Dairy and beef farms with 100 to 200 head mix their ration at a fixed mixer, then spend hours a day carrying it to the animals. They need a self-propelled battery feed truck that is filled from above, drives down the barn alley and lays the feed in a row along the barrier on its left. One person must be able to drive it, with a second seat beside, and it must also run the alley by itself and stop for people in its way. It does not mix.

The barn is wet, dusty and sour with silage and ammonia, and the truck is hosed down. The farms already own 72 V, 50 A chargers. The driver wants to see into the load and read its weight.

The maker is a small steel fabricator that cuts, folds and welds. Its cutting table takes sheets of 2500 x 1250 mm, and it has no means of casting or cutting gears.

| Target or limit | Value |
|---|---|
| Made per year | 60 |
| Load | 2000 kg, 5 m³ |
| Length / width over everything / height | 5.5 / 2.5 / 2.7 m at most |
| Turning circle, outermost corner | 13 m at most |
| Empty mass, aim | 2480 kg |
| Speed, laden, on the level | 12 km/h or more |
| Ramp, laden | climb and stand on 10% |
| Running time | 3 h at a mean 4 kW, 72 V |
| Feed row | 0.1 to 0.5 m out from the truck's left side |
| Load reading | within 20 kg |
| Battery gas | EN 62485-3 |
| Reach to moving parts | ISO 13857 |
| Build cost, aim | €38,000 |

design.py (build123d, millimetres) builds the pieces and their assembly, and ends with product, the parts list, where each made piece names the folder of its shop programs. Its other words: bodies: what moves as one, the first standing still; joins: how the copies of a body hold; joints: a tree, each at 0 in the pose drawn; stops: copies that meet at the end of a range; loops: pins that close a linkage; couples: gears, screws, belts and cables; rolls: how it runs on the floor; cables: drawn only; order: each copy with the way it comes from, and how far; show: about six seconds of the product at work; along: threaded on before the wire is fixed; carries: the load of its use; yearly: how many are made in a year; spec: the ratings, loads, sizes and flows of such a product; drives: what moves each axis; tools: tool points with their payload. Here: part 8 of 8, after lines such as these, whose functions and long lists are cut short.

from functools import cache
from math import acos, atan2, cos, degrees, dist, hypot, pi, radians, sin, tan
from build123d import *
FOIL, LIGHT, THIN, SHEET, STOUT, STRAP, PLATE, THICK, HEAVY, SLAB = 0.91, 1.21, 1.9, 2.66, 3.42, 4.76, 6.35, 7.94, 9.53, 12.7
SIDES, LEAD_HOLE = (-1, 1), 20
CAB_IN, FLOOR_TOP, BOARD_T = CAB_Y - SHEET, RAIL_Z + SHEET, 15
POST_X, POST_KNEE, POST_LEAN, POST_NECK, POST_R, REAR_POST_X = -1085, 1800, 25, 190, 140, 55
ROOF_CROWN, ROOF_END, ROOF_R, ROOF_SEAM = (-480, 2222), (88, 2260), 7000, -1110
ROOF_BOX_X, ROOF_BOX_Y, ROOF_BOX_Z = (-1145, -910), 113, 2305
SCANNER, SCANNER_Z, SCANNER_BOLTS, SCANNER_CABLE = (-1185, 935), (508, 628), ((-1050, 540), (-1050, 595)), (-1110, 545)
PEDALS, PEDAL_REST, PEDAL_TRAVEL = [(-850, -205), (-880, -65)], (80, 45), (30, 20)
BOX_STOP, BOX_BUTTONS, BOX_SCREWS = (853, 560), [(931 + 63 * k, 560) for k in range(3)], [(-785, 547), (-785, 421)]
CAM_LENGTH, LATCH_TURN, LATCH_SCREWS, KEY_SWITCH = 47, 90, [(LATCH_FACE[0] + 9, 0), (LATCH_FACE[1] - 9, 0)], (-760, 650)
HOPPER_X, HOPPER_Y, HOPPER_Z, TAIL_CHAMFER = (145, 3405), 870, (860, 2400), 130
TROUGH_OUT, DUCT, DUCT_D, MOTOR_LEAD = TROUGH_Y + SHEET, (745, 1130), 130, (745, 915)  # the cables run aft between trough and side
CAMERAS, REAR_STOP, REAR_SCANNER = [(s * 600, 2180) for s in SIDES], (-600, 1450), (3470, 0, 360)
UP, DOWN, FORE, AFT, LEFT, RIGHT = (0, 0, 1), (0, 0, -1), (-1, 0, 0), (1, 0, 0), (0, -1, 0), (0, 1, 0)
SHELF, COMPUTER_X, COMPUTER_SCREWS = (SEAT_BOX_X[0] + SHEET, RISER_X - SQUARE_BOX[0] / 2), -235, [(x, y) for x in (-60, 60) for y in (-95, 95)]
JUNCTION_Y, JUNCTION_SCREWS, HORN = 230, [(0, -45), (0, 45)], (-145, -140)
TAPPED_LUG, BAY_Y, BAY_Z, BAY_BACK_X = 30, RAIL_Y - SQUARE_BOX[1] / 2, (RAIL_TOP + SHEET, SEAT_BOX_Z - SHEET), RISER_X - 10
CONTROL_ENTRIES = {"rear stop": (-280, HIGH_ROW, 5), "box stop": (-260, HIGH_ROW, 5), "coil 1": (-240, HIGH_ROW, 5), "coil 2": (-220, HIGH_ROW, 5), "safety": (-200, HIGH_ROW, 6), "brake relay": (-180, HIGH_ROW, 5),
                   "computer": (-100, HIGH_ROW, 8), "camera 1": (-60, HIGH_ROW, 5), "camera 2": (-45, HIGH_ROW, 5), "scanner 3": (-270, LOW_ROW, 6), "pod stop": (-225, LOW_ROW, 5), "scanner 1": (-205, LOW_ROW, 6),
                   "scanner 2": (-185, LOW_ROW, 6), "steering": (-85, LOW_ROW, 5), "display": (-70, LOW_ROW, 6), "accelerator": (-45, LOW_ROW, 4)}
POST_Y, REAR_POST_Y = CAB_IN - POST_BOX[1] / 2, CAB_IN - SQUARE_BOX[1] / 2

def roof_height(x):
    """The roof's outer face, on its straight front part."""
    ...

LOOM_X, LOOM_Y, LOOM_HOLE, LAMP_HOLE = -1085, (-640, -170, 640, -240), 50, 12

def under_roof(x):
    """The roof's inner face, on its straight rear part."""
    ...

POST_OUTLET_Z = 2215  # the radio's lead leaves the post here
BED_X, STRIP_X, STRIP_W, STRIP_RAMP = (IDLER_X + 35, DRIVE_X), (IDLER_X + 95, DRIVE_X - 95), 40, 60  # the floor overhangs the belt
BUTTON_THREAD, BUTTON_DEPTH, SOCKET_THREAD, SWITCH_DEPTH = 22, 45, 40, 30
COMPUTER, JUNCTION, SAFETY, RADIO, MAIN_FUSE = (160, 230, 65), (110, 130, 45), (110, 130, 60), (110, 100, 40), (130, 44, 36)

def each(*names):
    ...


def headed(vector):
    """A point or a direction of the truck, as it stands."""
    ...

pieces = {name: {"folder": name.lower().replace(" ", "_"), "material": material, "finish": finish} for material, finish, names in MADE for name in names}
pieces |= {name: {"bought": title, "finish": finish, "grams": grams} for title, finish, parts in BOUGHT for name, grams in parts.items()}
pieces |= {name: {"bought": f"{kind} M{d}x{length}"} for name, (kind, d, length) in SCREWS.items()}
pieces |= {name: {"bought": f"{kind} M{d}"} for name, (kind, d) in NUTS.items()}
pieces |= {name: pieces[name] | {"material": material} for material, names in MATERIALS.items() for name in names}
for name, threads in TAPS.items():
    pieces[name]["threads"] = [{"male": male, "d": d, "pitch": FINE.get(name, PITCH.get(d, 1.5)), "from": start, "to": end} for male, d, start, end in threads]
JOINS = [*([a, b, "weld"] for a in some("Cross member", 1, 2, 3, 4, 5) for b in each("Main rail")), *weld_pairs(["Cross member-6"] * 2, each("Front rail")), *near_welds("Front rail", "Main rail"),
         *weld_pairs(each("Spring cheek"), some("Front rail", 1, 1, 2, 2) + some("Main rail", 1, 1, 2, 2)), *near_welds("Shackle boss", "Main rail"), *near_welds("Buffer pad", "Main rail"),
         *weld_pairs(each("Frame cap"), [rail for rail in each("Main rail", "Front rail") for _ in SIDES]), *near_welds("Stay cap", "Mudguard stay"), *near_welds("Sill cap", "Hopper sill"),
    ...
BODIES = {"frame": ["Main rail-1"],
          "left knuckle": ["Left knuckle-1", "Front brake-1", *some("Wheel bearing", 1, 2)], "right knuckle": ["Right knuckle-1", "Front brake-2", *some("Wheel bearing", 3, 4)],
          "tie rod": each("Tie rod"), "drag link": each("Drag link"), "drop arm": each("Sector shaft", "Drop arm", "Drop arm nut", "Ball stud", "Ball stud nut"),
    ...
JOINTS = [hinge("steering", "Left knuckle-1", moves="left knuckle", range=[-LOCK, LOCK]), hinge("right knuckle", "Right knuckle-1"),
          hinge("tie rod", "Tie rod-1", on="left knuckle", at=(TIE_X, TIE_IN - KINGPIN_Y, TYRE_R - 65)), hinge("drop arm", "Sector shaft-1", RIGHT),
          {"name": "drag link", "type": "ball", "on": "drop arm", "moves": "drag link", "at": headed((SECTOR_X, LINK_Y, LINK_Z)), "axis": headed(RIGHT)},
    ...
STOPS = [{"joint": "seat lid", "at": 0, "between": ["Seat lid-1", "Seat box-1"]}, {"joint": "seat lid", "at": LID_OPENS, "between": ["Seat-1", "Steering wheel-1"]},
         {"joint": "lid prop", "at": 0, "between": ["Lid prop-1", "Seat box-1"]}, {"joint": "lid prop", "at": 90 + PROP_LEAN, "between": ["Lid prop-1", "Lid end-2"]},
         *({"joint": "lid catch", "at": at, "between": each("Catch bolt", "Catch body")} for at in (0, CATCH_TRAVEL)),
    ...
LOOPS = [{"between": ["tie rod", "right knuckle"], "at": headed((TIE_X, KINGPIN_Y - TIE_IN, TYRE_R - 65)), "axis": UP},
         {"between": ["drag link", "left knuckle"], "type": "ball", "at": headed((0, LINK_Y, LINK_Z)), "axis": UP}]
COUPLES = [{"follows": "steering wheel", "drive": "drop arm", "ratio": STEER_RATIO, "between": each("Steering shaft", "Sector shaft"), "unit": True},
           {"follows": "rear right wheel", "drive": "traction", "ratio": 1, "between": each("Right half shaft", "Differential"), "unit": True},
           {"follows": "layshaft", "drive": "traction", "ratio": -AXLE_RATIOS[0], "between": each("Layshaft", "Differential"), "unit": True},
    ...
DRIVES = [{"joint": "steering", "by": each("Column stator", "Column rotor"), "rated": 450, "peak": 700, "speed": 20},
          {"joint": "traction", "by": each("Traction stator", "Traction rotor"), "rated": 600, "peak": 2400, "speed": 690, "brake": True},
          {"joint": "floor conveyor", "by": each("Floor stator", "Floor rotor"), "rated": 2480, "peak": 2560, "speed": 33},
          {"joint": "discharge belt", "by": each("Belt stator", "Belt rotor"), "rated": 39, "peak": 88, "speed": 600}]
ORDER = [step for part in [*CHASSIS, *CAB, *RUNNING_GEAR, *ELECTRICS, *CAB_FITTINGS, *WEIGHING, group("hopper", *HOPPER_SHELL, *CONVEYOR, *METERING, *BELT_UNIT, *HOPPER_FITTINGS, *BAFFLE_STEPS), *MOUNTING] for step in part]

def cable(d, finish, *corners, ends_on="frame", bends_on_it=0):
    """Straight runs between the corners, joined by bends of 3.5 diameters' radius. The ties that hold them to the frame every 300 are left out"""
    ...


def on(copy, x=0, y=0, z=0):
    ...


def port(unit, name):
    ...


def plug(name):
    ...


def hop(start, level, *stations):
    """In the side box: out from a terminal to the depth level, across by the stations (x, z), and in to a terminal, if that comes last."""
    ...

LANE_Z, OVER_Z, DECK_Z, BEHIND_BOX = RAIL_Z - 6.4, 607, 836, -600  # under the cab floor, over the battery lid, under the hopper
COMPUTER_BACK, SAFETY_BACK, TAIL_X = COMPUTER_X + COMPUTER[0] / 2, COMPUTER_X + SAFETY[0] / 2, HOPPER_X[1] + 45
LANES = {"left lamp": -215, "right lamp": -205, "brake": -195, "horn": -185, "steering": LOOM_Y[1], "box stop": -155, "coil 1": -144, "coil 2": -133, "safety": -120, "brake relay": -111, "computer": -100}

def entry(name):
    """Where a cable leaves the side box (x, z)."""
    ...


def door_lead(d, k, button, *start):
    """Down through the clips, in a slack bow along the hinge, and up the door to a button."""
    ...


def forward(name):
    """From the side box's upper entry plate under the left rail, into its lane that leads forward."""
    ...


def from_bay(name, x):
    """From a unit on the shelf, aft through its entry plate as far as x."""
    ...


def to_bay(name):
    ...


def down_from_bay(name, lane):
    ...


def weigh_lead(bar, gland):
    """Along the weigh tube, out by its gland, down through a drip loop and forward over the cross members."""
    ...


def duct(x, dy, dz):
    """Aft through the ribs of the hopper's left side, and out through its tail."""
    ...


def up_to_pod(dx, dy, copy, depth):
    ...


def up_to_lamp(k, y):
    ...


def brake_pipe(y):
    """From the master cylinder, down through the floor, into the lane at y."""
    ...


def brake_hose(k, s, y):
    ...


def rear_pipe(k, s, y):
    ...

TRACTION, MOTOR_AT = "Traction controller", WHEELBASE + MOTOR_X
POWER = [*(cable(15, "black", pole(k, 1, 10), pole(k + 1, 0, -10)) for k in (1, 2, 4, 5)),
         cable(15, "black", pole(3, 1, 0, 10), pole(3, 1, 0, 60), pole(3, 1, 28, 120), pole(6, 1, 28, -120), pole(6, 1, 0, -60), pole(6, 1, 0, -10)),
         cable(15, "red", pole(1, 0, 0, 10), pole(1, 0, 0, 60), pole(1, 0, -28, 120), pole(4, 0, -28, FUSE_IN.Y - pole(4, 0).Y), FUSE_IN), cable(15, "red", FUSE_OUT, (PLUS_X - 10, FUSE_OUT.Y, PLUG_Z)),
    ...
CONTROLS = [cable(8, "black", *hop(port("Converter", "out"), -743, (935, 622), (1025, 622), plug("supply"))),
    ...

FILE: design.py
            cable(5, "grey", *hop(plug("CAN"), -740, (1190, 560), port("Belt controller", "CAN in"))), cable(5, "grey", *hop(port("Belt controller", "CAN out"), -740, port("Floor controller", "CAN in"))),
            cable(5, "grey", *hop(port("Floor controller", "CAN out"), -770, port(TRACTION, "CAN in"))),
            cable(5, "black", *hop(plug("key"), KEY_SWITCH[0], (1140, KEY_SWITCH[1])), on("Key switch-1", z=-SWITCH_DEPTH)),
            *(door_lead(4, k, button, *hop(plug(f"button {k}"), -837, (775, plug(f"button {k}").Z))) for k, button in enumerate(BOX_BUTTONS, 1)),
            cable(8, "black", *hop(plug("computer"), -730, (1060, 697), entry("computer")), *to_bay("computer")),
            cable(5, "black", *down_from_bay("pod stop", LOOM_Y[1] - 12), *up_to_pod(0, -12, "Stop button-2", BUTTON_DEPTH)),
            cable(5, "black", *from_bay("rear stop", 200), (290, -280, DECK_Z), (290, -DUCT[0] + 14, DECK_Z), *duct(290, 14, 4),
                  (TAIL_X - 20, -DUCT[0] + 14, 1200), (TAIL_X - 20, REAR_STOP[0], 1350), (TAIL_X - 20, REAR_STOP[0], REAR_STOP[1] - 36)),
            *(cable(5, "black", *hop(plug(lamp), -710 + 8 * k, (1100, 696), (990, 696), entry(lamp)), *forward(lamp), *up_to_lamp(k, LANES[lamp])) for k, lamp in enumerate(("left lamp", "right lamp"))),
            *(cable(6, "grey", *down_from_bay(f"scanner {k}", s * 20), (-900, s * 20, LANE_Z), (SCANNER_CABLE[0], s * 20, SCANNER_CABLE[1]), (SCANNER_CABLE[0], s * SCANNER[1], SCANNER_CABLE[1]),
                    (SCANNER[0] + 47, s * SCANNER[1], SCANNER_CABLE[1])) for k, s in enumerate(SIDES, 1)),
            cable(6, "grey", *from_bay("scanner 3", 190), (278, CONTROL_ENTRIES["scanner 3"][0], DECK_Z - 10), (278, -DUCT[0] - 13, DECK_Z - 10), *duct(278, -13, 0), (TAIL_X, -DUCT[0] - 13, 900), (TAIL_X - 33, -660, 720),
                  (TAIL_X - 33, -660, 335), (TAIL_X - 33, -200, 335), on("Scanner-3", 0, 100, 8), on("Scanner-3", 0, 50, 8)),
            cable(6, "grey", (COMPUTER_X, -COMPUTER[1] / 2, 780), (COMPUTER_X, SAFETY[1] / 2 - JUNCTION_Y, 780)),
            cable(6, "grey", *down_from_bay("display", -70), (-500, -70, LANE_Z), *((x, LOOM_Y[1] + 35, LANE_Z) for x in (-700, -860)), *up_to_pod(-6, 15, "Display-1", 40)),
            cable(4, "black", *down_from_bay("accelerator", -45), (-900, -45, LANE_Z), (LOOM_X + 14, -100, 606), (LOOM_X + 14, LOOM_Y[1] + 8, 606), (LOOM_X + 14, LOOM_Y[1] + 8, 672), (LOOM_X + 14, PEDALS[1][1], 672),
                  (PEDALS[1][0] - 150, PEDALS[1][1], 672)),

            cable(6, "grey", *from_bay("radio", BAY_BACK_X + 32), (10, 300, 880), (REAR_POST_X, REAR_POST_Y, 860), (REAR_POST_X, REAR_POST_Y, POST_OUTLET_Z), (-20, REAR_POST_Y, POST_OUTLET_Z),
                  *((x, CAB_IN - 8, z - 14) for x, z in ((-120, under_roof(-120)), (ROOF_CROWN[0], ROOF_CROWN[1] - 12), (-1010, roof_height(-1010)))), (-1010, 0, roof_height(-1010) - 25), (-1010, 0, ROOF_BOX_Z - THIN - RADIO[2])),
            *(cable(5, "grey", *from_bay(f"camera {k + 1}", 200), (300 + 10 * k, y, DECK_Z), (300 + 10 * k, dy - DUCT[0], DECK_Z), *duct(300 + 10 * k, dy, 12), (TAIL_X - 20, dy - DUCT[0], 1240), (HOPPER_X[1] + 6, dy - DUCT[0], 1380),
                    (HOPPER_X[1] + 6, dy - DUCT[0], 2080 - 10 * k), (HOPPER_X[1] + 20, camera, 2080 - 10 * k), (HOPPER_X[1] + 20, camera, z - 24)) for k, ((camera, z), y, dy) in enumerate(zip(CAMERAS, (-60, -45), (-10, 0)))),
            cable(6, "grey", (COMPUTER_X, COMPUTER[1] / 2, 780), (COMPUTER_X, JUNCTION_Y - JUNCTION[1] / 2, 780)),
            *(weigh_lead(bar, gland) for bar, gland in zip(each("Weigh bar"), each("Weigh gland")))]
BRAKE_LINES = [*(cable(5, "black", *brake_pipe(y), *brake_hose(k, s, y), ends_on=hand + " knuckle") for k, (s, y, hand) in enumerate(zip(SIDES, (-246, -240), ("left", "right")))),
               *(cable(5, "black", *brake_pipe(y), *rear_pipe(k, s, y)) for k, (s, y) in enumerate(zip(SIDES, (-234, -228))))]

product = {
    "name": "Self-propelled electric feed truck", "yearly": 60, "pieces": pieces, "bodies": BODIES, "joins": JOINS, "joints": JOINTS, "stops": STOPS, "loops": LOOPS, "couples": COUPLES, "drives": DRIVES,
    "rolls": {"along": headed(FORE), "wheels": [["front left wheel", "Tyre-1"], ["front right wheel", "Tyre-2"], ["traction", "Tyre-3"], ["rear right wheel", "Tyre-4"]], "driven_by": "traction"},
    "tools": [{"on": "Hopper floor-1", "at": headed((sum(BED_X) / 2, 0, 1600)), "payload_kg": 2000}],
    "carries": [{"on": ["Hopper floor-1"], "newtons": 19600}, {"on": each("Seat"), "newtons": 2000}],
    "spec": {"size": [4800, None, 2400], "grams": 2480000, "volts": 72, "watts": 4000, "run_hours": 3},
    "cables": POWER + CONTROLS + BRAKE_LINES, "order": ORDER,
    "show": [{"move": {"steering": 20, "traction": 80}, "seconds": 1}, {"move": {"steering": -20, "traction": 240}, "seconds": 2}, {"move": {"steering": 0, "traction": 320, "discharge belt": 360}, "seconds": 1},
             {"move": {"traction": 640, "discharge belt": 2100, "floor conveyor": 85}, "seconds": 3, "steady": True}],
}
